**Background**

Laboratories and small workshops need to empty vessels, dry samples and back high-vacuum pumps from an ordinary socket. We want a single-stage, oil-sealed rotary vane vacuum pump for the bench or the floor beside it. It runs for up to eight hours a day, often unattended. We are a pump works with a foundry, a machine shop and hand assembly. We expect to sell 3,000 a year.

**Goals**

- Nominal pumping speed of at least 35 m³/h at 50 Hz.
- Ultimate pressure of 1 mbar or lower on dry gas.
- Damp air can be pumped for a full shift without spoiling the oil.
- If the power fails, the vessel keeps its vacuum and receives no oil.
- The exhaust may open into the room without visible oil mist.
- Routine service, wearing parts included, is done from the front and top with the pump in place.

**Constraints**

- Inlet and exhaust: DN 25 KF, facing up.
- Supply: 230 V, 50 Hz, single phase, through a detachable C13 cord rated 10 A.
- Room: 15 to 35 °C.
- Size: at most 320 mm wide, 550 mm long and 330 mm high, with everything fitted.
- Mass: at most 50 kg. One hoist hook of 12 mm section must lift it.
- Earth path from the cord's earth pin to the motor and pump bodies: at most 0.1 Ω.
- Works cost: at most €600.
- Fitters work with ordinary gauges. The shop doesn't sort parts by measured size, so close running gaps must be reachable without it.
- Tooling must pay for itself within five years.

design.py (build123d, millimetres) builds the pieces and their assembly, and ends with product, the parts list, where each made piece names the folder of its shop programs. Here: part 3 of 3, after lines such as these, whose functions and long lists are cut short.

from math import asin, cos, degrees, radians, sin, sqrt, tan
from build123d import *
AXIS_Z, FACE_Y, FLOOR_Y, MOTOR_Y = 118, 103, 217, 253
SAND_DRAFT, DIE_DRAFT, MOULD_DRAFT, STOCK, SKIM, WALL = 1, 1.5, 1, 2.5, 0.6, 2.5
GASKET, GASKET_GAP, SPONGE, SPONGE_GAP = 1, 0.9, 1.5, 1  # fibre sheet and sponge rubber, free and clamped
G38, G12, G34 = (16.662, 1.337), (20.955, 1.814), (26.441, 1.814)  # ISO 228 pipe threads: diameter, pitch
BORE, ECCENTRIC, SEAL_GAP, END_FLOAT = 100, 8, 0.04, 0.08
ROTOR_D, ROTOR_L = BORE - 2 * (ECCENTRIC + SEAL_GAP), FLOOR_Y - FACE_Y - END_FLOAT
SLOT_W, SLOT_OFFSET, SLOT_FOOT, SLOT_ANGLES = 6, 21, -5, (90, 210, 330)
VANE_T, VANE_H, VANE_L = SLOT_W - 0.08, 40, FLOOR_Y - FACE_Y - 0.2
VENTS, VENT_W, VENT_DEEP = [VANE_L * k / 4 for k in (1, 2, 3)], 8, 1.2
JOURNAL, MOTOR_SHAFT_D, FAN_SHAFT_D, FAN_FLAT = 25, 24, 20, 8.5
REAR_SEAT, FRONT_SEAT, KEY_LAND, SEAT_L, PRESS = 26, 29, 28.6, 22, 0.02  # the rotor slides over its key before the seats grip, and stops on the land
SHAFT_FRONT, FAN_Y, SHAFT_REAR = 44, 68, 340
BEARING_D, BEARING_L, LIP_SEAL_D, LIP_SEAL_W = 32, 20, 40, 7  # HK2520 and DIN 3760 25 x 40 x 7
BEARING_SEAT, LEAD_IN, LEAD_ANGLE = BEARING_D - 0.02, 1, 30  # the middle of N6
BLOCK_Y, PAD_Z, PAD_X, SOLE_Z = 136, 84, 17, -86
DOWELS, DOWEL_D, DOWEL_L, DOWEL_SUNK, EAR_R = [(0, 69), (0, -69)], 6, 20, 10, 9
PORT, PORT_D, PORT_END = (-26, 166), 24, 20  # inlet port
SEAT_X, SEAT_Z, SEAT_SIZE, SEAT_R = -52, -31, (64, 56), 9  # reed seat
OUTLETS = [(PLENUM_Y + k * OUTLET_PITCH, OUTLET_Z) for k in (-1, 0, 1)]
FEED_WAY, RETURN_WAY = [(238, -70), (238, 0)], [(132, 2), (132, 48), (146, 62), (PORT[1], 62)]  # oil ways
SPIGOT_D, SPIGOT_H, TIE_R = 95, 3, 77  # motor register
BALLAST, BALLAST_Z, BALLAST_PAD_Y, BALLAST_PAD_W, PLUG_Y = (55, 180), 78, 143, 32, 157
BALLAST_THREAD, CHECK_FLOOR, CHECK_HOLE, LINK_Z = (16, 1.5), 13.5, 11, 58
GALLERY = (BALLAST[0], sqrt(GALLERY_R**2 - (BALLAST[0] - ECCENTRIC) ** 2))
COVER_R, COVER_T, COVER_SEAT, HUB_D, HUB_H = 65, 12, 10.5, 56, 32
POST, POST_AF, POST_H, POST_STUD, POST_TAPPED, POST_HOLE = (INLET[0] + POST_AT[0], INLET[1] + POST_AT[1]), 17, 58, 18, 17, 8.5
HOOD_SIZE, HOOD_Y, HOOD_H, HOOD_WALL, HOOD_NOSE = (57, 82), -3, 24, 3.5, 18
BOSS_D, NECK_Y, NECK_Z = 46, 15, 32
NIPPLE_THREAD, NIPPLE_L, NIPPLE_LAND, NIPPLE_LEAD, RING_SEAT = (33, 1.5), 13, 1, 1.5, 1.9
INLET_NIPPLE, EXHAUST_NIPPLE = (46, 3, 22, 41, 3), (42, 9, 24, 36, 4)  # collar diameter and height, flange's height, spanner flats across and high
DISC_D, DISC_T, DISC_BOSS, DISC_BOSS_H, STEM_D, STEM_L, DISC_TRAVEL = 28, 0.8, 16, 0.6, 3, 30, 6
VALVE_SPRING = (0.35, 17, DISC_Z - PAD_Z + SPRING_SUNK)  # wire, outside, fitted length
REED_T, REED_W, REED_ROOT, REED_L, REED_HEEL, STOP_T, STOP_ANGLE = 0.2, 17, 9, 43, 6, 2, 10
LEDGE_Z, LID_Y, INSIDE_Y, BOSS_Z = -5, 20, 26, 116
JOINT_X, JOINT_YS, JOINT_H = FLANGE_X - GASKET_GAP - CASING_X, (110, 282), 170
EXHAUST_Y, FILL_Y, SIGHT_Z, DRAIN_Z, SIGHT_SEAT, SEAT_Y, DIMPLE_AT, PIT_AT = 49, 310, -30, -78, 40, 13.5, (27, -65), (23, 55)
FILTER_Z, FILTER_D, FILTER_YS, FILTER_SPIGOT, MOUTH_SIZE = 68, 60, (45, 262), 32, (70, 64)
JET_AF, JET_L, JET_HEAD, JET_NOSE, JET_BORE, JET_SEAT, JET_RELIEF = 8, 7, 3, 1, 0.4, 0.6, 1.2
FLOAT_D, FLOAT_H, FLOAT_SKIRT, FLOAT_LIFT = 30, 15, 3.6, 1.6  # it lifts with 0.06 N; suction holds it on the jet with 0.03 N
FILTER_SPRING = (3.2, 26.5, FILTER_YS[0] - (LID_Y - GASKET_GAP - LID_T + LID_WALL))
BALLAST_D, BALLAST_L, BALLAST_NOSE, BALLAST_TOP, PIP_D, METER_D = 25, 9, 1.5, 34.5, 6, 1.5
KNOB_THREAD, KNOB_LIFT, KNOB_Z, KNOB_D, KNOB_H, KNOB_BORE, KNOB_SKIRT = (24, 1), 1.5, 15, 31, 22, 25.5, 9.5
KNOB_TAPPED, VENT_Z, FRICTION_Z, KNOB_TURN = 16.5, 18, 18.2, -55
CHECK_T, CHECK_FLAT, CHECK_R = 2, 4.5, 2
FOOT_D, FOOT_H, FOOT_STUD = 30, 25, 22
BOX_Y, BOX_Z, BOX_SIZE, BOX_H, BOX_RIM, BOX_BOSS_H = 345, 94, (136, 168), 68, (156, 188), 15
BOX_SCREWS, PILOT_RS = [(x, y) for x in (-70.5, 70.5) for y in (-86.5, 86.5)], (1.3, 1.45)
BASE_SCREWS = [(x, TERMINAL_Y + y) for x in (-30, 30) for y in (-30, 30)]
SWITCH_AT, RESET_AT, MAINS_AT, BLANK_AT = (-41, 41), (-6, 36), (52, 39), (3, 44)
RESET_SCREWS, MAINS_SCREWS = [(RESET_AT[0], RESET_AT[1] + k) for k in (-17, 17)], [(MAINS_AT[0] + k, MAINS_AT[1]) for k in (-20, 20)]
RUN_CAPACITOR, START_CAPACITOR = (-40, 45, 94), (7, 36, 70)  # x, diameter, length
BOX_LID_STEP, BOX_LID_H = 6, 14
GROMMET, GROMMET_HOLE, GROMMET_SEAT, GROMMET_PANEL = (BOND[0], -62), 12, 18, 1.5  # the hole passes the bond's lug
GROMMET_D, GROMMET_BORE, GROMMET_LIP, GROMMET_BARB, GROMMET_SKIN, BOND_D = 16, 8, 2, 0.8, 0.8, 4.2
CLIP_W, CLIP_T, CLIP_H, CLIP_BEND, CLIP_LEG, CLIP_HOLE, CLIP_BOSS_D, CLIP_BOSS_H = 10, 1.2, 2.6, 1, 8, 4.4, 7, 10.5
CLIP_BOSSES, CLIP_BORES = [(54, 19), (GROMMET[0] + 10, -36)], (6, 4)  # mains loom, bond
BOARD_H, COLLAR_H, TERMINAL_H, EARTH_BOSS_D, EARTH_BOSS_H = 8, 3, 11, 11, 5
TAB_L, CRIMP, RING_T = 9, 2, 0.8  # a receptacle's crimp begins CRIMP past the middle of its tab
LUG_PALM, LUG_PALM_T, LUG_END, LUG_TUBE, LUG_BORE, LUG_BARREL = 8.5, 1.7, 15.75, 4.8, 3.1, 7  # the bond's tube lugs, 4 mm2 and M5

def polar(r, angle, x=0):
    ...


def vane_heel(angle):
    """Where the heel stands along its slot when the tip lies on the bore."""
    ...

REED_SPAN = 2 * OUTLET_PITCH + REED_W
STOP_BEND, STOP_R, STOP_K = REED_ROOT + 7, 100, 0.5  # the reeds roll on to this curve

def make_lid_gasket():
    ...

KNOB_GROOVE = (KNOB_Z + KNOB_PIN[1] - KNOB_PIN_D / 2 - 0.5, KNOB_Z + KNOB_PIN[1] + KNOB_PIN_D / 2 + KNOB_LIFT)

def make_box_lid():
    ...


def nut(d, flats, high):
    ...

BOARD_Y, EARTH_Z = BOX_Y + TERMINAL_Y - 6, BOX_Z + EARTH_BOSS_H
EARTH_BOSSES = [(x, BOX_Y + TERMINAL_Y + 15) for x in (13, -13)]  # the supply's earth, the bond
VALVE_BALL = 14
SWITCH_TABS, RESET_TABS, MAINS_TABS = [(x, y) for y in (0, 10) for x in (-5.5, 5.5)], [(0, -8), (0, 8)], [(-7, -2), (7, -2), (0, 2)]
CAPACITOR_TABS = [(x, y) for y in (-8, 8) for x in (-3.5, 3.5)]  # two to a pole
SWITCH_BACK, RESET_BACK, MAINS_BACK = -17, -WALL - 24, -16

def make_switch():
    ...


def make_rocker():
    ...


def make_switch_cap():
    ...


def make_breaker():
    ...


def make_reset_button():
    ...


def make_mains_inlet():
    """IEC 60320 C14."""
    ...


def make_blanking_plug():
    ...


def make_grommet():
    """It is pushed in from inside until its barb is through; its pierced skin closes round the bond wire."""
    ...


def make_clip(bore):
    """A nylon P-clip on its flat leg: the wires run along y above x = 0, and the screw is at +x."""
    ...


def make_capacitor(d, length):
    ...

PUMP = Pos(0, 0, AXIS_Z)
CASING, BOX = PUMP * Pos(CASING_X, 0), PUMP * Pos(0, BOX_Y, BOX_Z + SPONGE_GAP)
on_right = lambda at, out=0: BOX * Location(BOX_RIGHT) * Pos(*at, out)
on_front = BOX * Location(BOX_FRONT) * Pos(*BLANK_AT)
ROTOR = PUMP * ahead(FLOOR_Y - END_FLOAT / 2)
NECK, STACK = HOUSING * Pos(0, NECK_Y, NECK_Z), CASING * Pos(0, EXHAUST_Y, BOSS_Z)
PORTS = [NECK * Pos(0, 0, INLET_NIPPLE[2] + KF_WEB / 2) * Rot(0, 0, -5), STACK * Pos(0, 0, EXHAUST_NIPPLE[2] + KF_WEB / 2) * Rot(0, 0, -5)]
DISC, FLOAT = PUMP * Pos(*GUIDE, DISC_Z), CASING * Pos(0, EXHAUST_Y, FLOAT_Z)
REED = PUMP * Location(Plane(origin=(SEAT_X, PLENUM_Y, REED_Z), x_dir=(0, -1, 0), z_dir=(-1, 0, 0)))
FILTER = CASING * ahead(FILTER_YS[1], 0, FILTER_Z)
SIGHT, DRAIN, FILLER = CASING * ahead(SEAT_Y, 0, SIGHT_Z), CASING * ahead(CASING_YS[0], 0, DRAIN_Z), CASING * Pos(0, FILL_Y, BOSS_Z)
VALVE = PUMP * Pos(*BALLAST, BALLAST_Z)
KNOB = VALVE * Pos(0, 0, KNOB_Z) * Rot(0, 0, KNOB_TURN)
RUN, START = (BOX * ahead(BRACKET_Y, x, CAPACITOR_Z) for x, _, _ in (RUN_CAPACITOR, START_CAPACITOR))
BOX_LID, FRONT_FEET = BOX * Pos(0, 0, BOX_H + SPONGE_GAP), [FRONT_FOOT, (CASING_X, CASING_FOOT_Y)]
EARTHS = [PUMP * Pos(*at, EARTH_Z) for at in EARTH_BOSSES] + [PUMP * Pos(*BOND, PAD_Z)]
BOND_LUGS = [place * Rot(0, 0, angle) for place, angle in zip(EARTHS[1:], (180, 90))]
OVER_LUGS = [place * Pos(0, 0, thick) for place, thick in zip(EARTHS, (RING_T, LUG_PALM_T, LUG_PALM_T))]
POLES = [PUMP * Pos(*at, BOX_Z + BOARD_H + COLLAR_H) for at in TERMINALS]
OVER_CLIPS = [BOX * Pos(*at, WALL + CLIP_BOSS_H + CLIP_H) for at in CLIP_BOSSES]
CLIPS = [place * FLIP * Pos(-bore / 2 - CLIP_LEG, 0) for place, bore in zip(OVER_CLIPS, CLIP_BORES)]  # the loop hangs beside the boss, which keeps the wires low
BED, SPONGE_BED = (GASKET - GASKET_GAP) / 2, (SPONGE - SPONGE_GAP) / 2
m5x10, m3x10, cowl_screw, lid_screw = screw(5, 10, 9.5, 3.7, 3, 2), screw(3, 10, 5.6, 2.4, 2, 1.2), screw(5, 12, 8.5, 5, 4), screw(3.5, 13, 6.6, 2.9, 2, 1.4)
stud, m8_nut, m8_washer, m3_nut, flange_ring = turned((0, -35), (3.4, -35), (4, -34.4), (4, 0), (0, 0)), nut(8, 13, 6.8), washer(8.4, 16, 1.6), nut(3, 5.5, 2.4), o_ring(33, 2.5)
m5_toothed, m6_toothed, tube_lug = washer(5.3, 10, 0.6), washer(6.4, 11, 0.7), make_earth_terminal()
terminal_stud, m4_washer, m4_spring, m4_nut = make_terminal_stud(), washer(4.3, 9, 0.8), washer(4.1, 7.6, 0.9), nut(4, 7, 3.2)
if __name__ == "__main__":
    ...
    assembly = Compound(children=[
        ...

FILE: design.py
        *[BOX * Pos(*at, WALL) * m5_toothed for at in BASE_SCREWS],  # Lock washer
        *[BOX * Pos(*at, WALL + 0.6) * m5x10 for at in BASE_SCREWS],  # Box screw
        *[place * tube_lug for place in BOND_LUGS],  # Earth terminal
        *[place * m5_toothed for place in OVER_LUGS],  # Lock washer
        *[place * Pos(0, 0, 0.6) * m5x10 for place in OVER_LUGS],  # Earth screw
        CLIPS[0] * make_clip(CLIP_BORES[0]),  # Mains clip-1
        CLIPS[1] * make_clip(CLIP_BORES[1]),  # Bond clip-1
        *[place * m4_washer for place in OVER_CLIPS],  # Clip washer
        *[place * Pos(0, 0, 0.8) * lid_screw for place in OVER_CLIPS],  # Clip screw
        BOX * Pos(*GROMMET) * make_grommet(),  # Grommet-1
        on_right(SWITCH_AT) * make_switch(),  # Switch-1
        on_right(SWITCH_AT) * make_rocker(),  # Switch rocker-1
        on_right(SWITCH_AT) * make_switch_cap(),  # Switch cap-1
        on_right(RESET_AT) * make_breaker(),  # Overload breaker-1
        on_right(RESET_AT) * make_reset_button(),  # Reset button-1
        on_right(MAINS_AT) * make_mains_inlet(),  # Mains inlet-1
        *[on_right(at, out) * m3x10 for places, out in ((RESET_SCREWS, 0), (MAINS_SCREWS, 3)) for at in places],  # Panel screw
        *[on_right(at, -WALL - 2.4) * m3_nut for at in MAINS_SCREWS],  # Panel nut
        on_front * make_blanking_plug(),  # Blanking plug-1
        on_front * Pos(0, 0, -WALL - 4) * nut(16, 20, 4),  # Plug nut-1
        RUN * make_capacitor(*RUN_CAPACITOR[1:]),  # Capacitor-1
        START * make_capacitor(*START_CAPACITOR[1:]),  # Start capacitor-1
        *[place * Pos(0, 0, -2.5 - 6.8) * m8_nut for place in (RUN, START)],  # Nut
        BOX_LID * Pos(0, 0, SPONGE_BED - SPONGE) * make_lid_gasket(),  # Lid gasket-1
        BOX_LID * make_box_lid(),  # Box lid-1
        *[BOX_LID * Pos(*at, BOX_LID_STEP / 2) * lid_screw for at in BOX_SCREWS],  # Lid screw
    ])

    X, Y, Z, BACK_X, BACK_Y, BACK_Z = [1, 0, 0], [0, 1, 0], [0, 0, 1], [-1, 0, 0], [0, -1, 0], [0, 0, -1]
    at = lambda place, *point: [round(v, 3) for v in (place * Pos(*point)).position]
    way = lambda place, *direction: [round(b - a, 3) for a, b in zip(at(place, 0, 0, 0), at(place, *direction))]
    copies = lambda name, first, last: [f"{name}-{k}" for k in range(first, last + 1)]
    put = lambda names, source, travel: {"put": [names] if isinstance(names, str) else names, "from": source, "travel": travel}
    made = lambda name, material, finish, **more: {name: {"folder": name.lower().replace(" ", "_"), "material": material, "finish": finish, **more}}
    unit = lambda name, material, finish, grams, **more: {"bought": name, "material": material, "finish": finish, "grams": grams, **more}
    thread = lambda male, size, start, end: {"male": male, "d": size[0], "pitch": size[1], "from": list(start), "to": list(end)}
    ring = lambda size: {"bought": f"ORING {size}", "material": "rubber FKM"}
    MOTOR = "single-phase induction motor 230 V 50 Hz 1100 W 1420 rpm, capacitor start and run, centrifugal switch, frame 90, single-bearing with keyed hollow rotor, thermal cut-out"
    BEARING, CLAMP = "needle bearing DIN618 25 x 32 x 20, drawn cup", "hinged clamp DN 25 KF with swing bolt and wing nut"
    SCREEN, CENTRING = "centring ring DN 25 KF with wire mesh screen, stainless, FKM seal", "centring ring DN 25 KF, stainless, FKM seal"
    GLASS, COCK = "oil sight glass G3/4 with reflector", "mini ball valve G3/8, male to female, lever handle, 15 bar"
    SWITCH, BREAKER = "rocker switch with splash cap, cut-out 28.5 x 22, 2-pole, 230 V 16 A", "thermal overload circuit breaker 230 V 8 A, push to reset"
    SILVER, BLACK, NIPPLE = "#b9bcc0 paint", "#2a2a2c paint", [thread(True, NIPPLE_THREAD, (0, 0, NIPPLE_LEAD - NIPPLE_L), (0, 0, -3))]

    # Wiring: stranded wire for 600 V and 105 C, fully insulated 6.3 mm receptacles on the tabs, crimped rings on studs and screws
    LINE, AUXILIARY, LINE_AMPS, RUN_AMPS = "1.5 mm2 600 V", "1 mm2 600 V", 8, 4  # the breaker's rating; 30 uF at 425 V

    def flags(copy, unit_at, back, up, **pins):
        """Flag receptacles on a unit in the wall: the wires leave up or down, clear of the capacitors."""
        crimps, middle = on_right(unit_at) * Pos(0, up * CRIMP, back - TAB_L / 2), [sum(v) / len(pins) for v in zip(*pins.values())]
        return {"on": copy, "by": "flag 6.3", "at": at(crimps, *middle), "out": way(crimps, 0, up, 0), "pins": {name: at(crimps, *tab) for name, tab in pins.items()}}

    switch = lambda up, **pins: flags("Switch-1", SWITCH_AT, SWITCH_BACK, up, **pins)
    breaker = lambda up, **pins: flags("Overload breaker-1", RESET_AT, RESET_BACK, up, **pins)
    spade = lambda copy, place, length, k, after: {"on": copy, "by": "spade 6.3", "at": at(place, *CAPACITOR_TABS[k], length + TAB_L / 2 + CRIMP), "out": BACK_Y, "after": after}
    run = lambda k: spade("Capacitor-1", RUN, RUN_CAPACITOR[2], k, "@runner")
    start = lambda k: spade("Start capacitor-1", START, START_CAPACITOR[2], k, "@starter")
    eyelet = lambda copy, d, place, angle: {"on": copy, "by": f"ring M{d}", "at": at(place, 0, 0, 0), "out": way(place, *polar(1, angle), 0), "row": Z}
    motor = lambda k, angle, under=0: eyelet(f"Motor terminals-{k + 1}", 4, POLES[k] * Pos(0, 0, under * RING_T), angle)
    lug = lambda copy, k: {"on": copy, "drawn": f"Earth terminal-{k + 1}", "by": "ring M5", "at": at(BOND_LUGS[k], LUG_END, 0, LUG_TUBE / 2), "out": way(BOND_LUGS[k], 1, 0, 0)}
    clip = lambda copy, k: {"by": copy, "at": at(CLIPS[k], 0, 0, CLIP_T + CLIP_BORES[k] / 2), "along": Y, "after": f"Clip screw-{k + 1}"}

    harnesses = [
        # The grommet is threaded on before the lugs are crimped; the outer lug goes down through the floor's hole ahead of it, and lies on bare iron
        {"name": "Earth bond", "after": "Earth terminal-1",
         "ends": {"frame": lug("Motor-1", 0), "pump": lug("Stator-1", 1)},
         "holds": {"clip": clip("Bond clip-1", 1)},
         "runs": [["frame", 45, at(BOX, -45, -10, 7), "clip", 57, at(BOX, *GROMMET, GROMMET_PANEL + GROMMET_LIP), at(BOX, *GROMMET, 0), "pump"]],
         "wires": [["PE", "frame.1", "pump.1", "4 mm2 600 V green-yellow"]]},
        # The supply's earth has a screw to itself, which no other work undoes
        {"name": "Mains loom", "after": "Earth terminal-1",
         "ends": {"inlet": flags("Mains inlet-1", MAINS_AT, MAINS_BACK, -1, L=MAINS_TABS[0], N=MAINS_TABS[1], PE=MAINS_TABS[2]),
                  "switch": switch(-1, L=SWITCH_TABS[1], N=SWITCH_TABS[0]), "frame": eyelet("Motor-1", 5, EARTHS[0], 0)},
         "holds": {"clip": clip("Mains clip-1", 0)},
         "runs": [{"via": ["inlet", 48, "clip", 82, at(BOX, 50, -20, 9), "switch"], "cover": "ties"}, ["clip", 39, "frame"]],
         "wires": [["L", "inlet.L", "switch.L", f"{LINE} brown", LINE_AMPS], ["N", "inlet.N", "switch.N", f"{LINE} blue", LINE_AMPS], ["PE", "inlet.PE", "frame.1", f"{LINE} green-yellow"]]},
        # The other leads are short enough to be carried by their own terminals
        {"name": "Motor leads", "after": "Clip screw-2",
         "ends": {"switch L": switch(1, L1=SWITCH_TABS[3]), "switch N": switch(1, N1=SWITCH_TABS[2]), "breaker in": breaker(1, line=RESET_TABS[1]), "breaker out": breaker(-1, load=RESET_TABS[0]),
                  "U1": motor(0, 0), "U2": motor(1, 0)},
         "runs": [["switch L", 50, "breaker in"], ["breaker out", 50, at(BOX, 38, -22, 10), "U1"], ["switch N", 96, at(BOX, 29, -30, 55), "U2"]],
         "wires": [["L1", "switch L.L1", "breaker in.line", f"{LINE} brown", LINE_AMPS], ["U1", "breaker out.load", "U1.1", f"{LINE} brown", LINE_AMPS], ["U2", "switch N.N1", "U2.1", f"{LINE} blue", LINE_AMPS]]},
        # The start capacitor takes about 8 A more, for under a second
        {"name": "Capacitor leads", "after": "Clip screw-2",
         "ends": {"U1": motor(0, 270, under=1), "Z3": motor(2, 270), "Z1": motor(3, 225), "start in": start(3), "start link": start(2), "start out": start(0), "run in": run(3), "run out": run(1)},
         "runs": [["U1", 72, "start in"], ["start link", 75, "run in"], ["start out", 66, "Z3"], ["run out", 63, at(BOX, -22, -50, 15), "Z1"]],
         "wires": [["U1", "U1.1", "start in.1", f"{AUXILIARY} brown", RUN_AMPS], ["U1", "start link.1", "run in.1", f"{AUXILIARY} brown", RUN_AMPS],
                   ["Z3", "start out.1", "Z3.1", f"{AUXILIARY} grey"], ["Z1", "run out.1", "Z1.1", f"{AUXILIARY} black", RUN_AMPS]]},
    ]

    product = {
        "name": "Single-stage oil-sealed rotary vane vacuum pump",
        "yearly": 3000,
        "pieces": {
            **made("Stator", "cast iron", BLACK), **made("Front cover", "cast iron", BLACK),
            **made("Rotor", "steel C45", "steel"), **made("Shaft", "steel C45", "steel"), **made("Vane", "G10 laminate", "#9aa36a plastic"),
            **made("Fan", "PA6-GF30", "black plastic"), **made("Cowl", "PA6-GF30", "#3a3a3c plastic"),
            **made("Inlet housing", "aluminium A380", "aluminium", threads=[thread(False, NIPPLE_THREAD, (0, NECK_Y, NECK_Z), (0, NECK_Y, HOOD_H - HOOD_WALL))]),
            **made("Inlet flange", "aluminium 6061-T6", "aluminium", threads=NIPPLE), **made("Exhaust flange", "aluminium 6061-T6", "aluminium", threads=NIPPLE),
            **made("Valve disc", "aluminium 6061-T6", "aluminium"), **made("Disc facing", "rubber FKM", "black rubber"), **made("Valve spring", "stainless steel 304", "stainless"),
            **made("Exhaust reed", "stainless spring steel 301", "stainless", flexible=True), **made("Reed stop", "stainless steel 304", "stainless"),
            **made("Oil casing", "aluminium A356", SILVER, threads=[thread(False, NIPPLE_THREAD, (0, EXHAUST_Y, BOSS_Z), (0, EXHAUST_Y, BOSS_Z - NIPPLE_L))]),
            **made("Filter cover", "aluminium A380", SILVER), **made("Filter spring", "stainless steel 304", "stainless"),
            **made("Inlet gasket", "aramid paper", "black plastic"), **made("Casing gasket", "aramid paper", "black plastic"), **made("Cover gasket", "aramid paper", "black plastic"),
            **made("Lid gasket", "foam", "black foam"), **made("Base gasket", "foam", "black foam"),
            **made("Oil jet", "brass C360", "brass", threads=[thread(True, (5, 0.8), (0, 0, -JET_L), (0, 0, -JET_RELIEF))]),
            **made("Float", "foam", "black foam"), **made("Float pad", "rubber FKM", "black rubber"), **made("Check disc", "rubber FKM", "black rubber"),

            **made("Ballast body", "aluminium 6061-T6", "aluminium", threads=[thread(True, BALLAST_THREAD, (0, 0, -BALLAST_L), (0, 0, -2.5)), thread(True, KNOB_THREAD, (0, 0, KNOB_GROOVE[1]), (0, 0, BALLAST_TOP - 4))]),
            **made("Ballast knob", "PA6-GF30", "black plastic", threads=[thread(False, KNOB_THREAD, (0, 0, KNOB_SKIRT), (0, 0, KNOB_TAPPED))]),
            **made("Eye post", "steel C45", "zinc steel", threads=[thread(True, (8, 1.25), (0, 0, -POST_STUD), (0, 0, -2))]),
            **made("Switch box", "PC-ABS V0", "black plastic"), **made("Box lid", "PC-ABS V0", "black plastic"),
            "Cover O-ring": ring("118x2"), "Flange O-ring": ring("33x2.5"), "Cartridge O-ring": ring("28.5x2"), "Sight glass O-ring": ring("26.5x2.5"),
            "Fill plug O-ring": ring("21x2.5"), "Ballast O-ring": ring("16x2"), "Friction O-ring": ring("22x2"), "Seat O-ring": ring("6x2"),
            "Dowel": {"bought": "ISO2338 6x20"}, "Cover screw": {"bought": "ISO4762 M6x25"}, "Fan screw, thread lock": {"bought": "ISO4762 M6x16"}, "Inlet screw": {"bought": "ISO4762 M6x16", "finish": "zinc steel"},
            "Filter cover screw": {"bought": "ISO4762 M6x16", "finish": "zinc steel"}, "Tie bolt": unit("motor tie bolt M6 x 160, socket head, 8.8", "steel", "blackened steel", 38, threads=[thread(True, (6, 1), (0, 0, -160), (0, 0, -130))]), "Cowl screw": {"bought": "ISO4762 M5x12", "finish": "zinc steel"}, "Riser plug": {"bought": "ISO7380 M6x10", "finish": "zinc steel"},
            "Reed screw": {"bought": "ISO7045 M5x10"}, "Box screw": {"bought": "ISO7045 M5x10"}, "Earth screw": {"bought": "ISO7045 M5x10"}, "Panel screw": {"bought": "ISO7045 M3x10"},
            "Lid screw": {"bought": "TAPPING 3.5x13"}, "Duct plug": {"bought": "ISO4026 M12x10"}, "Link plug": {"bought": "ISO4026 M8x6"},
            "Knob pin": unit("slotted spring pin 2 x 20, heavy duty", "spring steel", "oiled spring steel", 0.3),
            "Float pin": unit("slotted spring pin 3 x 40, heavy duty", "spring steel", "oiled spring steel", 1.4),
            "Casing stud": {"bought": "ROD M8x35"},
            "Nut": {"bought": "ISO4032 M8"}, "Washer": {"bought": "ISO7089 M8"}, "Panel nut": {"bought": "ISO4032 M3"},
            "Fan washer": unit("extra large washer ISO 7094, 6.6 x 22 x 2", "steel", "zinc steel", 6), "Sealing washer": unit("sealing ring DIN7603 A 6 x 12 x 1, aluminium", "aluminium", "aluminium", 0.2),
            "Lock washer": unit("toothed lock washer DIN6798 A 5.3", "spring steel", "zinc steel", 0.3), "Tie washer": unit("toothed lock washer DIN6798 A 6.4", "spring steel", "zinc steel", 0.4),
            "Grommet": unit("push-in membrane grommet for a 12 mm hole in a 1.5 mm wall", "rubber NBR", "black rubber", 0.6),
            "Earth terminal": unit("bare ring terminal 4 mm2, M5", "tinned copper", "tinned", 1.5),
            "Mains clip": unit("nylon P-clip 6 mm, 10 wide, M4, black", "pa6", "black plastic", 0.65), "Bond clip": unit("nylon P-clip 4 mm, 10 wide, M4, black", "pa6", "black plastic", 0.55),
            "Clip screw": {"bought": "TAPPING 3.5x13"}, "Clip washer": {"bought": "ISO7089 M4"},
            "Terminal nut": {"bought": "ISO4032 M4", "material": "brass", "finish": "brass"}, "Terminal washer": unit("spring lock washer M4, DIN 127 B, 4.1 x 7.6 x 0.9", "spring steel", "zinc steel", 0.2),
            "Key": unit("parallel key DIN6885 A 8 x 7 x 50, steel C45", "steel C45", "steel", 21),
            "Bearing cup": unit(BEARING, "case-hardened sheet steel", "bright steel", 18), "Bearing needles": unit(BEARING, "bearing steel 100Cr6", "bright steel", 15),
            "Shaft seal": unit("rotary shaft seal 25 x 40 x 7, short-lip pressure type, 5 bar, FKM", "rubber FKM", "black rubber", 12),
            "Screen ring": unit(SCREEN, "stainless steel 304", "stainless", 9), "Screen ring seal": unit(SCREEN, "rubber FKM", "black rubber", 4),
            "Centring ring": unit(CENTRING, "stainless steel 304", "stainless", 8), "Centring ring seal": unit(CENTRING, "rubber FKM", "black rubber", 4),
            "Port blank": unit("KF blank flange KF25, stainless", "stainless steel 304", "stainless", 42),
            "Port clamp": unit(CLAMP, "aluminium", "aluminium", 26), "Clamp jaw": unit(CLAMP, "aluminium", "aluminium", 26), "Clamp bolt": unit(CLAMP, "steel", "nickel", 14),
            "Mist filter cartridge": unit("oil mist filter cartridge 60 x 217, porous glass microfibre, with pull knob and bypass valve 0.6 bar", "glass microfibre", "white felt", 160),
            "Sight glass": unit(GLASS, "aluminium", "aluminium", 25, threads=[thread(True, G34, (0, 0, -10), (0, 0, 0))]),
            "Sight glass pane": unit(GLASS, "glass", "clear", 4), "Sight glass reflector": unit(GLASS, "aluminium", "white paint", 0.4),
            "Drain valve": unit(COCK, "brass", "chrome", 68, threads=[thread(True, G38, (0, 0, -9), (0, 0, 0)), thread(False, G38, (0, 0, 38), (0, 0, 28))]),
            "Drain lever": unit(COCK, "PA6-GF30", "black plastic", 9),
            "Fill plug": unit("oil fill plug G1/2, knurled", "PA6-GF30", "black plastic", 11, threads=[thread(True, G12, (0, 0, -11), (0, 0, 0))]),
            "Eye bolt": unit("eye bolt JIS B1168 M8, ring 32.6, 80 kg, zinc-plated", "forged mild steel", "zinc steel", 30, threads=[thread(True, (8, 1.25), (0, 0, -15), (0, 0, 0))]),
            "Motor": unit(MOTOR, "aluminium", "black paint", 8500, threads=[thread(False, (5, 0.8), (x, y, z), (x, y, z - 12)) for x, y, z in [(*p, EARTH_Z) for p in EARTH_BOSSES] + [(x, BOX_Y + y, BOX_Z) for x, y in BASE_SCREWS]]),
            "Motor rotor": unit(MOTOR, "steel", "steel", 4000), "Motor cowl": unit(MOTOR, "mild steel", "#46464a paint", 400),
            "Motor plate": unit(MOTOR, "aluminium", "grey paint", 6), "Motor terminal board": unit(MOTOR, "bakelite", "brown plastic", 10),
            "Motor terminals": unit(MOTOR, "brass", "brass", 2, threads=[thread(True, (4, 0.7), (0, 0, COLLAR_H), (0, 0, TERMINAL_H))]),
            "Foot": unit("rubber buffer foot 30 x 25, stud M8 x 22", "rubber NR", "black rubber", 40, threads=[thread(True, (8, 1.25), (0, 0, FOOT_H), (0, 0, FOOT_H + FOOT_STUD))]),
            "Switch": unit(SWITCH, "pa66", "black plastic", 12), "Switch rocker": unit(SWITCH, "pa66", "grey plastic", 4), "Switch cap": unit(SWITCH, "silicone", "clear", 2),
            "Overload breaker": unit(BREAKER, "pa66", "black plastic", 22, threads=[thread(False, (3, 0.5), (0, y - RESET_AT[1], -WALL), (0, y - RESET_AT[1], -WALL - 8)) for _, y in RESET_SCREWS]),
            "Reset button": unit(BREAKER, "pa66", "red plastic", 1),
            "Mains inlet": unit("IEC appliance inlet C14, 10 A, screwed, 6.3 mm tabs", "pa6", "black plastic", 12),
            "Blanking plug": unit("blanking plug M16 x 1.5, nickel-plated brass", "brass", "nickel", 18, threads=[thread(True, (16, 1.5), (0, 0, -8), (0, 0, 0))]),
            "Plug nut": unit("gland lock nut M16 x 1.5", "PA6", "grey plastic", 1, threads=[thread(False, (16, 1.5), (0, 0, 0), (0, 0, 4))]),
            "Capacitor": unit("motor run capacitor 30 uF 450 V, 45 x 94, tags, M8 stud", "pp filled with film and resin", "white plastic", 175, threads=[thread(True, (8, 1.25), (0, 0, -10), (0, 0, 0))]),
            "Start capacitor": unit("motor start capacitor 80 uF 330 V, 36 x 70, tags, M8 stud", "pp case round an electrolytic can", "black plastic", 85, threads=[thread(True, (8, 1.25), (0, 0, -10), (0, 0, 0))]),
        },
        "bodies": {
            "frame": ["Stator-1"],
            "rotor": ["Shaft-1", "Rotor-1", "Key-1", "Key-2", "Fan-1", "Fan washer-1", "Fan screw, thread lock-1", "Motor rotor-1", "Bearing needles-1", "Bearing needles-2"],
            **{f"vane {k}": [f"Vane-{k}"] for k in (1, 2, 3)},
            "disc": ["Valve disc-1", "Disc facing-1"], "float": ["Float-1", "Float pad-1"], "check": ["Check disc-1"],
            "knob": ["Ballast knob-1", "Knob pin-1"], "plug": ["Fill plug-1"], "lever": ["Drain lever-1"], "rocker": ["Switch rocker-1"],
        },
        "joins": [
            ["Rotor-1", "Shaft-1", "press"], ["Bearing cup-1", "Front cover-1", "press"], ["Bearing cup-2", "Stator-1", "press"],
            ["Shaft seal-1", "Front cover-1", "press"], ["Shaft seal-2", "Stator-1", "press"],
            ["Switch-1", "Switch box-1", "snap"], ["Knob pin-1", "Ballast knob-1", "press"], ["Float pin-1", "Oil casing-1", "press"], ["Float-1", "Float pad-1", "overmould"],
            ["Dowel-1", "Stator-1", "press"], ["Dowel-2", "Stator-1", "press"],
            ["Port clamp-1", "Inlet flange-1", "clamp"], ["Port clamp-1", "Port blank-1", "clamp"], ["Port clamp-2", "Exhaust flange-1", "clamp"], ["Port clamp-2", "Port blank-2", "clamp"],
        ],
        "joints": [
            {"name": "shaft", "type": "hinge", "on": "frame", "moves": "rotor", "at": at(ROTOR, 0, 0, 0), "axis": Y},
            *[{"name": f"vane {k}", "type": "slide", "on": "rotor", "moves": f"vane {k}", "at": at(ROTOR * Rot(0, 0, a), 0, SLOT_OFFSET, ROTOR_L / 2), "axis": way(ROTOR * Rot(0, 0, a), 1, 0, 0),
               "range": [round(SLOT_FOOT - vane_heel(a), 2), round(SLOT_FOOT + 19.5 - vane_heel(a), 2)], "holds_by": "load"} for k, a in enumerate(SLOT_ANGLES, 1)],
            {"name": "inlet valve", "type": "slide", "on": "frame", "moves": "disc", "at": at(DISC, 0, 0, 0), "axis": BACK_Z, "range": [0, DISC_TRAVEL], "holds_by": "load"},
            {"name": "float", "type": "slide", "on": "frame", "moves": "float", "at": at(FLOAT, 0, 0, 0), "axis": Z, "range": [0, FLOAT_LIFT], "holds_by": "load"},
            {"name": "ballast check", "type": "slide", "on": "frame", "moves": "check", "at": at(VALVE, 0, 0, -CHECK_FLOOR), "axis": Z, "range": [0, CHECK_FLOOR - CHECK_T - BALLAST_L - BALLAST_NOSE], "holds_by": "load"},
            {"name": "ballast", "type": "screw", "on": "frame", "moves": "knob", "at": at(KNOB, 0, 0, 0), "axis": Z, "pitch": KNOB_THREAD[1], "range": [0, 360 * KNOB_LIFT / KNOB_THREAD[1]], "holds_by": ["Friction O-ring-1", "Ballast knob-1"]},
            {"name": "filler", "type": "screw", "on": "frame", "moves": "plug", "at": at(FILLER, 0, 0, 0), "axis": Z, "pitch": G12[1], "range": [0, round(360 * 11 / G12[1])], "comes_out": True,
             "holds_by": ["Fill plug O-ring-1", "Fill plug-1"]},
            {"name": "drain", "type": "hinge", "on": "frame", "moves": "lever", "at": at(DRAIN, 0, 0, VALVE_BALL), "axis": Z, "range": [0, 90], "holds_by": ["Drain lever-1", "Drain valve-1"]},
            {"name": "switch", "type": "hinge", "on": "frame", "moves": "rocker", "at": at(on_right(SWITCH_AT), 0, 0, 1.1), "axis": BACK_Y, "range": [0, 16], "holds_by": ["Switch rocker-1", "Switch-1"]},
        ],
        "followers": [{"joint": f"vane {k}", "between": [f"Vane-{k}", "Stator-1"], "toward": 1} for k in (1, 2, 3)],
        "limbs": [{"name": "reeds", "of": "Exhaust reed-1", "box": [[-REED_SPAN, STOP_BEND, -1], [REED_SPAN, REED_L + 1, 1]], "at": at(REED, 0, STOP_BEND, REED_T / 2), "axis": way(REED, 1, 0, 0), "range": [0, STOP_ANGLE]}],
        "stops": [
            {"joint": "inlet valve", "at": 0, "between": ["Disc facing-1", "Inlet flange-1"]}, {"joint": "inlet valve", "at": DISC_TRAVEL, "between": ["Valve disc-1", "Stator-1"]},
            {"joint": "ballast", "at": 0, "between": ["Ballast knob-1", "Ballast body-1"]}, {"joint": "ballast", "at": 360 * KNOB_LIFT / KNOB_THREAD[1], "between": ["Knob pin-1", "Ballast body-1"]},
            {"joint": "float", "at": 0, "between": ["Float pad-1", "Oil jet-1"]}, {"joint": "float", "at": FLOAT_LIFT, "between": ["Float-1", "Float pin-1"]},
            {"joint": "reeds", "at": STOP_ANGLE, "between": ["reeds", "Reed stop-1"]},
        ],
        "springs": [{"copy": "Valve spring-1", "from": ["frame", at(DISC, 0, 0, -VALVE_SPRING[2])], "to": ["disc", at(DISC, 0, 0, 0)]},
                    {"copy": "Filter spring-1", "from": ["frame", at(CASING, 0, FILTER_YS[0], FILTER_Z)], "to": ["frame", at(CASING, 0, FILTER_YS[0] - FILTER_SPRING[2], FILTER_Z)]}],
        "harnesses": harnesses,
        "order": [
            # A stepped mandrel, which stops on the floor of the seal's seat, presses each bearing to its depth
            {"put": ["Stator-1"]}, put(["Bearing cup-2", "Bearing needles-2"], Y, 45), put("Cover O-ring-1", BACK_Y, 20),
            {"group": "rotor", "steps": [{"put": ["Shaft-1"]}, put("Key-1", X, 15), put("Rotor-1", Y, 245)]}, put("@rotor", BACK_Y, 250), put(copies("Vane", 1, 3), BACK_Y, 180),
            {"group": "cover", "steps": [{"put": ["Front cover-1"]}, put(["Bearing cup-1", "Bearing needles-1"], BACK_Y, 40)]},
            # The cover is shifted to set the rotor's gap by dial gauge, screwed tight, then reamed with the stator and dowelled; the seals go on over fitting sleeves
            put("@cover", BACK_Y, 70), put(copies("Cover screw", 1, 4), BACK_Y, 35), put(copies("Dowel", 1, 2), BACK_Y, 25), put("Shaft seal-1", BACK_Y, 40), put("Shaft seal-2", Y, 100), put("Key-2", X, 15),
            put(["Motor-1", "Motor rotor-1", "Motor cowl-1", "Motor plate-1", "Motor terminal board-1", *copies("Motor terminals", 1, 4)], Y, 100), put(copies("Tie washer", 1, 4), Y, 80), put(copies("Tie bolt", 1, 4), Y, 240),
            put("Exhaust reed-1", BACK_X, 55), put("Reed stop-1", BACK_X, 55), put(copies("Reed screw", 1, 2), BACK_X, 60),
            {"group": "casing", "steps": [
                {"put": ["Oil casing-1"]}, put("Oil jet-1", Z, 120), put("Duct plug-1", BACK_Y, 20), put(copies("Casing stud", 1, 4), X, 20),
                {"group": "float", "steps": [{"put": ["Float pad-1"]}, put("Float-1", Z, 10)]}, put("@float", Z, 110), put("Float pin-1", BACK_Y, 45),
                {"group": "cartridge", "steps": [{"put": ["Mist filter cartridge-1"]}, put("Cartridge O-ring-1", Y, 12)]}, put("@cartridge", BACK_Y, 270),
                put("Filter spring-1", BACK_Y, 40), put("Cover gasket-1", BACK_Y, 20), put("Filter cover-1", BACK_Y, 20), put(copies("Filter cover screw", 1, 4), BACK_Y, 30),
                put("Sight glass O-ring-1", BACK_Y, 15), put(["Sight glass-1", "Sight glass pane-1", "Sight glass reflector-1"], BACK_Y, 25), put(["Drain valve-1", "Drain lever-1"], BACK_Y, 20),
                put(["Fill plug O-ring-1", "Flange O-ring-2"], Z, 15), put(["Fill plug-1", "Exhaust flange-1"], Z, 20), put("Casing gasket-1", X, 30)]},
            put("@casing", BACK_X, 35),
            *[{"put": [f"{name}-{k}", f"{name}-{k + 2}"], "path": [[12, 0, 0], [0, 0, z]]} for name in ("Washer", "Nut") for k, z in ((1, -40), (2, 40))],
            put("Valve spring-1", Z, 25), {"group": "disc", "steps": [{"put": ["Valve disc-1"]}, put("Disc facing-1", Z, 10)]}, put("@disc", Z, 35),
            put("Inlet gasket-1", Z, 30), put("Inlet housing-1", Z, 35), put(copies("Inlet screw", 1, 4), Z, 45), put("Flange O-ring-1", Z, 15), put("Inlet flange-1", Z, 20),
            put("Link plug-1", BACK_Y, 12), put("Sealing washer-1", Z, 10), put("Riser plug-1", Z, 15), put(["Check disc-1", "Ballast O-ring-1"], Z, 25),
            {"group": "ballast", "steps": [{"put": ["Ballast body-1"]}, put(["Friction O-ring-1", "Seat O-ring-1"], Z, 22), put("Ballast knob-1", Z, 25), put("Knob pin-1", way(KNOB, 0, 1, 0), 28)]},
            put("@ballast", Z, 20),
            put("Fan-1", BACK_Y, 30), put("Fan washer-1", BACK_Y, 25), put("Fan screw, thread lock-1", BACK_Y, 40), put("Cowl-1", BACK_Y, 140),
            put(copies("Cowl screw", 1, 2), BACK_Y, 105),
            {"group": "front feet", "steps": [{"put": ["Foot-1"]}, put("Nut-5", Z, 25)]}, put("@front feet", BACK_Z, 25),
            {"group": "left foot", "steps": [{"put": ["Foot-2"]}, put("Nut-6", Z, 25)]}, put("@left foot", BACK_Z, 25),
            put(copies("Foot", 3, 4), BACK_Z, 28), put(copies("Washer", 5, 6), Z, 13), put(copies("Nut", 7, 8), Z, 11),
            put(["Screen ring-1", "Screen ring seal-1"], Z, 12), put(["Centring ring-1", "Centring ring seal-1"], Z, 12), put(copies("Port blank", 1, 2), Z, 12),
            *[{"put": copies(name, 1, 2), "path": [way(PORTS[0], *move), [0, 0, 70]]} for name, move in (("Port clamp", (0, 22, 0)), ("Clamp jaw", (0, -22, 0)), ("Clamp bolt", (12, 0, 0)))],
            put("Eye post-1", Z, 20), put("Eye bolt-1", Z, 20),
            {"group": "box", "steps": [
                {"put": ["Switch box-1"]}, put(["Switch-1", "Switch rocker-1", "Switch cap-1"], X, 35), put("Mains inlet-1", X, 35), put(["Overload breaker-1", "Reset button-1"], BACK_X, 12),
                put(copies("Panel screw", 1, 4), X, 20), put(copies("Panel nut", 1, 2), BACK_X, 10), put("Blanking plug-1", BACK_Y, 15), put("Plug nut-1", Y, 10)]},
            put("Base gasket-1", Z, 25), put("@box", Z, 30), put(copies("Lock washer", 1, 4), Z, 90), put(copies("Box screw", 1, 4), Z, 95),
            # The box is wired while it is empty, earth first; the capacitors go in when all rings are tight, and are plugged last
            {"put": ["Earth terminal-2"], "path": [[0, 0, 2], [0, 25, 0]]}, put("Grommet-1", Z, 15), put("Earth terminal-1", Z, 90), put(copies("Lock washer", 5, 7), Z, 90), put(copies("Earth screw", 1, 3), Z, 95),
            *[put(copy, Z, 70) for k, name in enumerate(("Mains clip-1", "Bond clip-1"), 1) for copy in (name, f"Clip washer-{k}", f"Clip screw-{k}")],
            put(copies("Terminal washer", 1, 4), Z, 70), put(copies("Terminal nut", 1, 4), Z, 70),
            {"group": "runner", "steps": [{"put": ["Capacitor-1"]}, put("Nut-9", Y, 12)]}, put("@runner", Z, 65),
            {"group": "starter", "steps": [{"put": ["Start capacitor-1"]}, put("Nut-10", Y, 12)]}, put("@starter", Z, 65), put("Lid gasket-1", Z, 15), put("Box lid-1", Z, 15), put(copies("Lid screw", 1, 4), Z, 25),
        ],
        "show": [
            {"move": {"switch": 16}, "seconds": 0.4}, {"move": {"inlet valve": DISC_TRAVEL, "reeds": STOP_ANGLE / 2, "shaft": 180}, "seconds": 0.8},
            {"move": {"shaft": 1260, "ballast": 360, "float": FLOAT_LIFT}, "seconds": 3.5, "steady": True},
            {"move": {"switch": 0, "shaft": 1440, "inlet valve": 0, "reeds": 0, "float": 0}, "seconds": 1.3},
        ],
        "fills": [{"in": "Oil casing-1", "of": "mineral oil", "litres": 1.4}],
        "tolerances": {
            "Stator": {"general": "ISO 2768-mK", "datums": [[0, FACE_Y, -58], [0, FLOOR_Y + 10, BEARING_SEAT / 2], [DOWEL_D / 2, FACE_Y + 5, DOWELS[0][1]]], "features": [
                {"at": [ECCENTRIC + BORE / 2, FACE_Y + 20, 0], "size": "H6", "position": 0.02, "ra": 0.8}, {"at": [35, FLOOR_Y, 0], "place": 0.01, "ra": 0.8},
                {"at": [0, FLOOR_Y + 10, BEARING_SEAT / 2], "size": "JS6"}, {"at": [0, MOTOR_Y - SPIGOT_H - 4, LIP_SEAL_D / 2], "size": "H8", "position": 0.05},
                {"at": [0, MOTOR_Y - 1, SPIGOT_D / 2], "size": "H7", "position": 0.03}, *[{"at": [x, FACE_Y + 5, z], "size": "H7"} for x, z in DOWELS]]},
            "Front cover": {"general": "ISO 2768-mK", "datums": [[-40, 0, 0], [BEARING_SEAT / 2, 0, 10], [DOWEL_D / 2, DOWELS[0][1], 5]], "features": [
                {"at": [BEARING_SEAT / 2, 0, 10], "size": "JS6"}, {"at": [LIP_SEAL_D / 2, 0, HUB_H - 4], "size": "H8", "position": 0.05}, *[{"at": [x, z, 5], "size": "H7"} for x, z in DOWELS]]},
            "Rotor": {"general": "ISO 2768-mK", "datums": [[30, 0, 0], [-FRONT_SEAT / 2, 0, ROTOR_L - 10]], "features": [
                {"at": [-ROTOR_D / 2, 0, ROTOR_L / 2], "size": "h5", "position": 0.01, "ra": 0.4}, {"at": [30, 0, ROTOR_L], "place": 0.01, "ra": 0.4},
                {"at": [-FRONT_SEAT / 2, 0, ROTOR_L - 10], "size": "JS6"}, {"at": [-REAR_SEAT / 2, 0, 10], "size": "JS6", "position": 0.01},
                *[{"at": at(Rot(0, 0, a), 15, SLOT_OFFSET + k * SLOT_W / 2, ROTOR_L / 2), "place": 0.02} for a in SLOT_ANGLES for k in (1, -1)]]},
            "Shaft": {"general": "ISO 2768-mK", "features": [
                *[{"at": [-JOURNAL / 2, 0, SHAFT_REAR - y], "size": "h5", "position": 0.015, "ra": 0.2} for y in (FACE_Y - 10, FLOOR_Y + 10)],
                *[{"at": [-d / 2, 0, SHAFT_REAR - y], "size": "js5", "position": 0.015} for d, y in ((FRONT_SEAT + PRESS, FACE_Y + 10), (REAR_SEAT + PRESS, FLOOR_Y - 10))],
                {"at": [-MOTOR_SHAFT_D / 2, 0, 40], "size": "h6", "position": 0.015}]},
            "Vane": {"general": "ISO 2768-mK", "features": [*[{"at": [VANE_H / 2, k * VANE_T / 2, VENTS[0] / 2], "place": 0.02} for k in (1, -1)], *[{"at": [VANE_H / 2, 0, z], "place": 0.02} for z in (0, VANE_L)]]},
            "together": [["Stator", "Front cover"]],
        },
        "spec": {
            "size": [291, 498, 299], "grams": 45000, "volts": 230, "watts": 1100, "rpm": 1420, "mbar": 0.5, "range_c": [12, 40],
            "vacuum": ["Inlet flange-1", "Inlet housing-1", "Stator-1", "Front cover-1"],
            "mates": [["Inlet flange-1", "KF25 flange", at(NECK, 0, 0, INLET_NIPPLE[2]), Z], ["Exhaust flange-1", "KF25 flange", at(STACK, 0, 0, EXHAUST_NIPPLE[2]), Z], ["Drain valve-1", "G3/8"]],
            "flows": [
                {"of": "air", "bar": 1, "in": at(NECK, 0, 0, 5), "out": at(PUMP, *PORT, PAD_Z - 20), "open": {"inlet valve": DISC_TRAVEL}, "shut": {"inlet valve": 0}, "bore": 20},
                {"of": "air", "bar": 0.6, "in": at(PUMP, SEAT_X + 5, *OUTLETS[1]), "out": at(FILTER, 0, 0, 20), "open": {"reeds": STOP_ANGLE}, "shut": {"reeds": 0}, "bore": 12},
                {"of": "air", "bar": 1, "in": at(KNOB, -KNOB_D / 2 + 1.5, 0, VENT_Z), "out": at(PUMP, GALLERY[0], PLUG_Y - 20, GALLERY[1]), "open": {"ballast": 360}, "shut": {"ballast": 0}, "bore": 1},
                {"of": "air", "bar": 0.6, "in": at(FILTER, 0, FILTER_D / 2 + 6, 100), "out": at(STACK, 0, 0, 10), "bore": 20},
                {"of": "mineral oil", "bar": 1, "in": at(CASING, JOINT_X - 8, *FEED_WAY[0]), "out": at(PUMP, -30, *FEED_WAY[1]), "bore": 2.5},
                {"of": "mineral oil", "bar": 0.6, "in": at(CASING, 0, INSIDE_Y + 20, DRAIN_Z + 5), "out": at(DRAIN, 0, 0, 33), "open": {"drain": 90}, "shut": {"drain": 0}, "bore": 7},
            ],
            "loads": [{"joint": "shaft", "newton_metres": 7.4}, {"in": "Oil casing-1", "bar": 0.6}, {"on": "Eye bolt-1", "newtons": 450, "way": Z}],
        },
    }
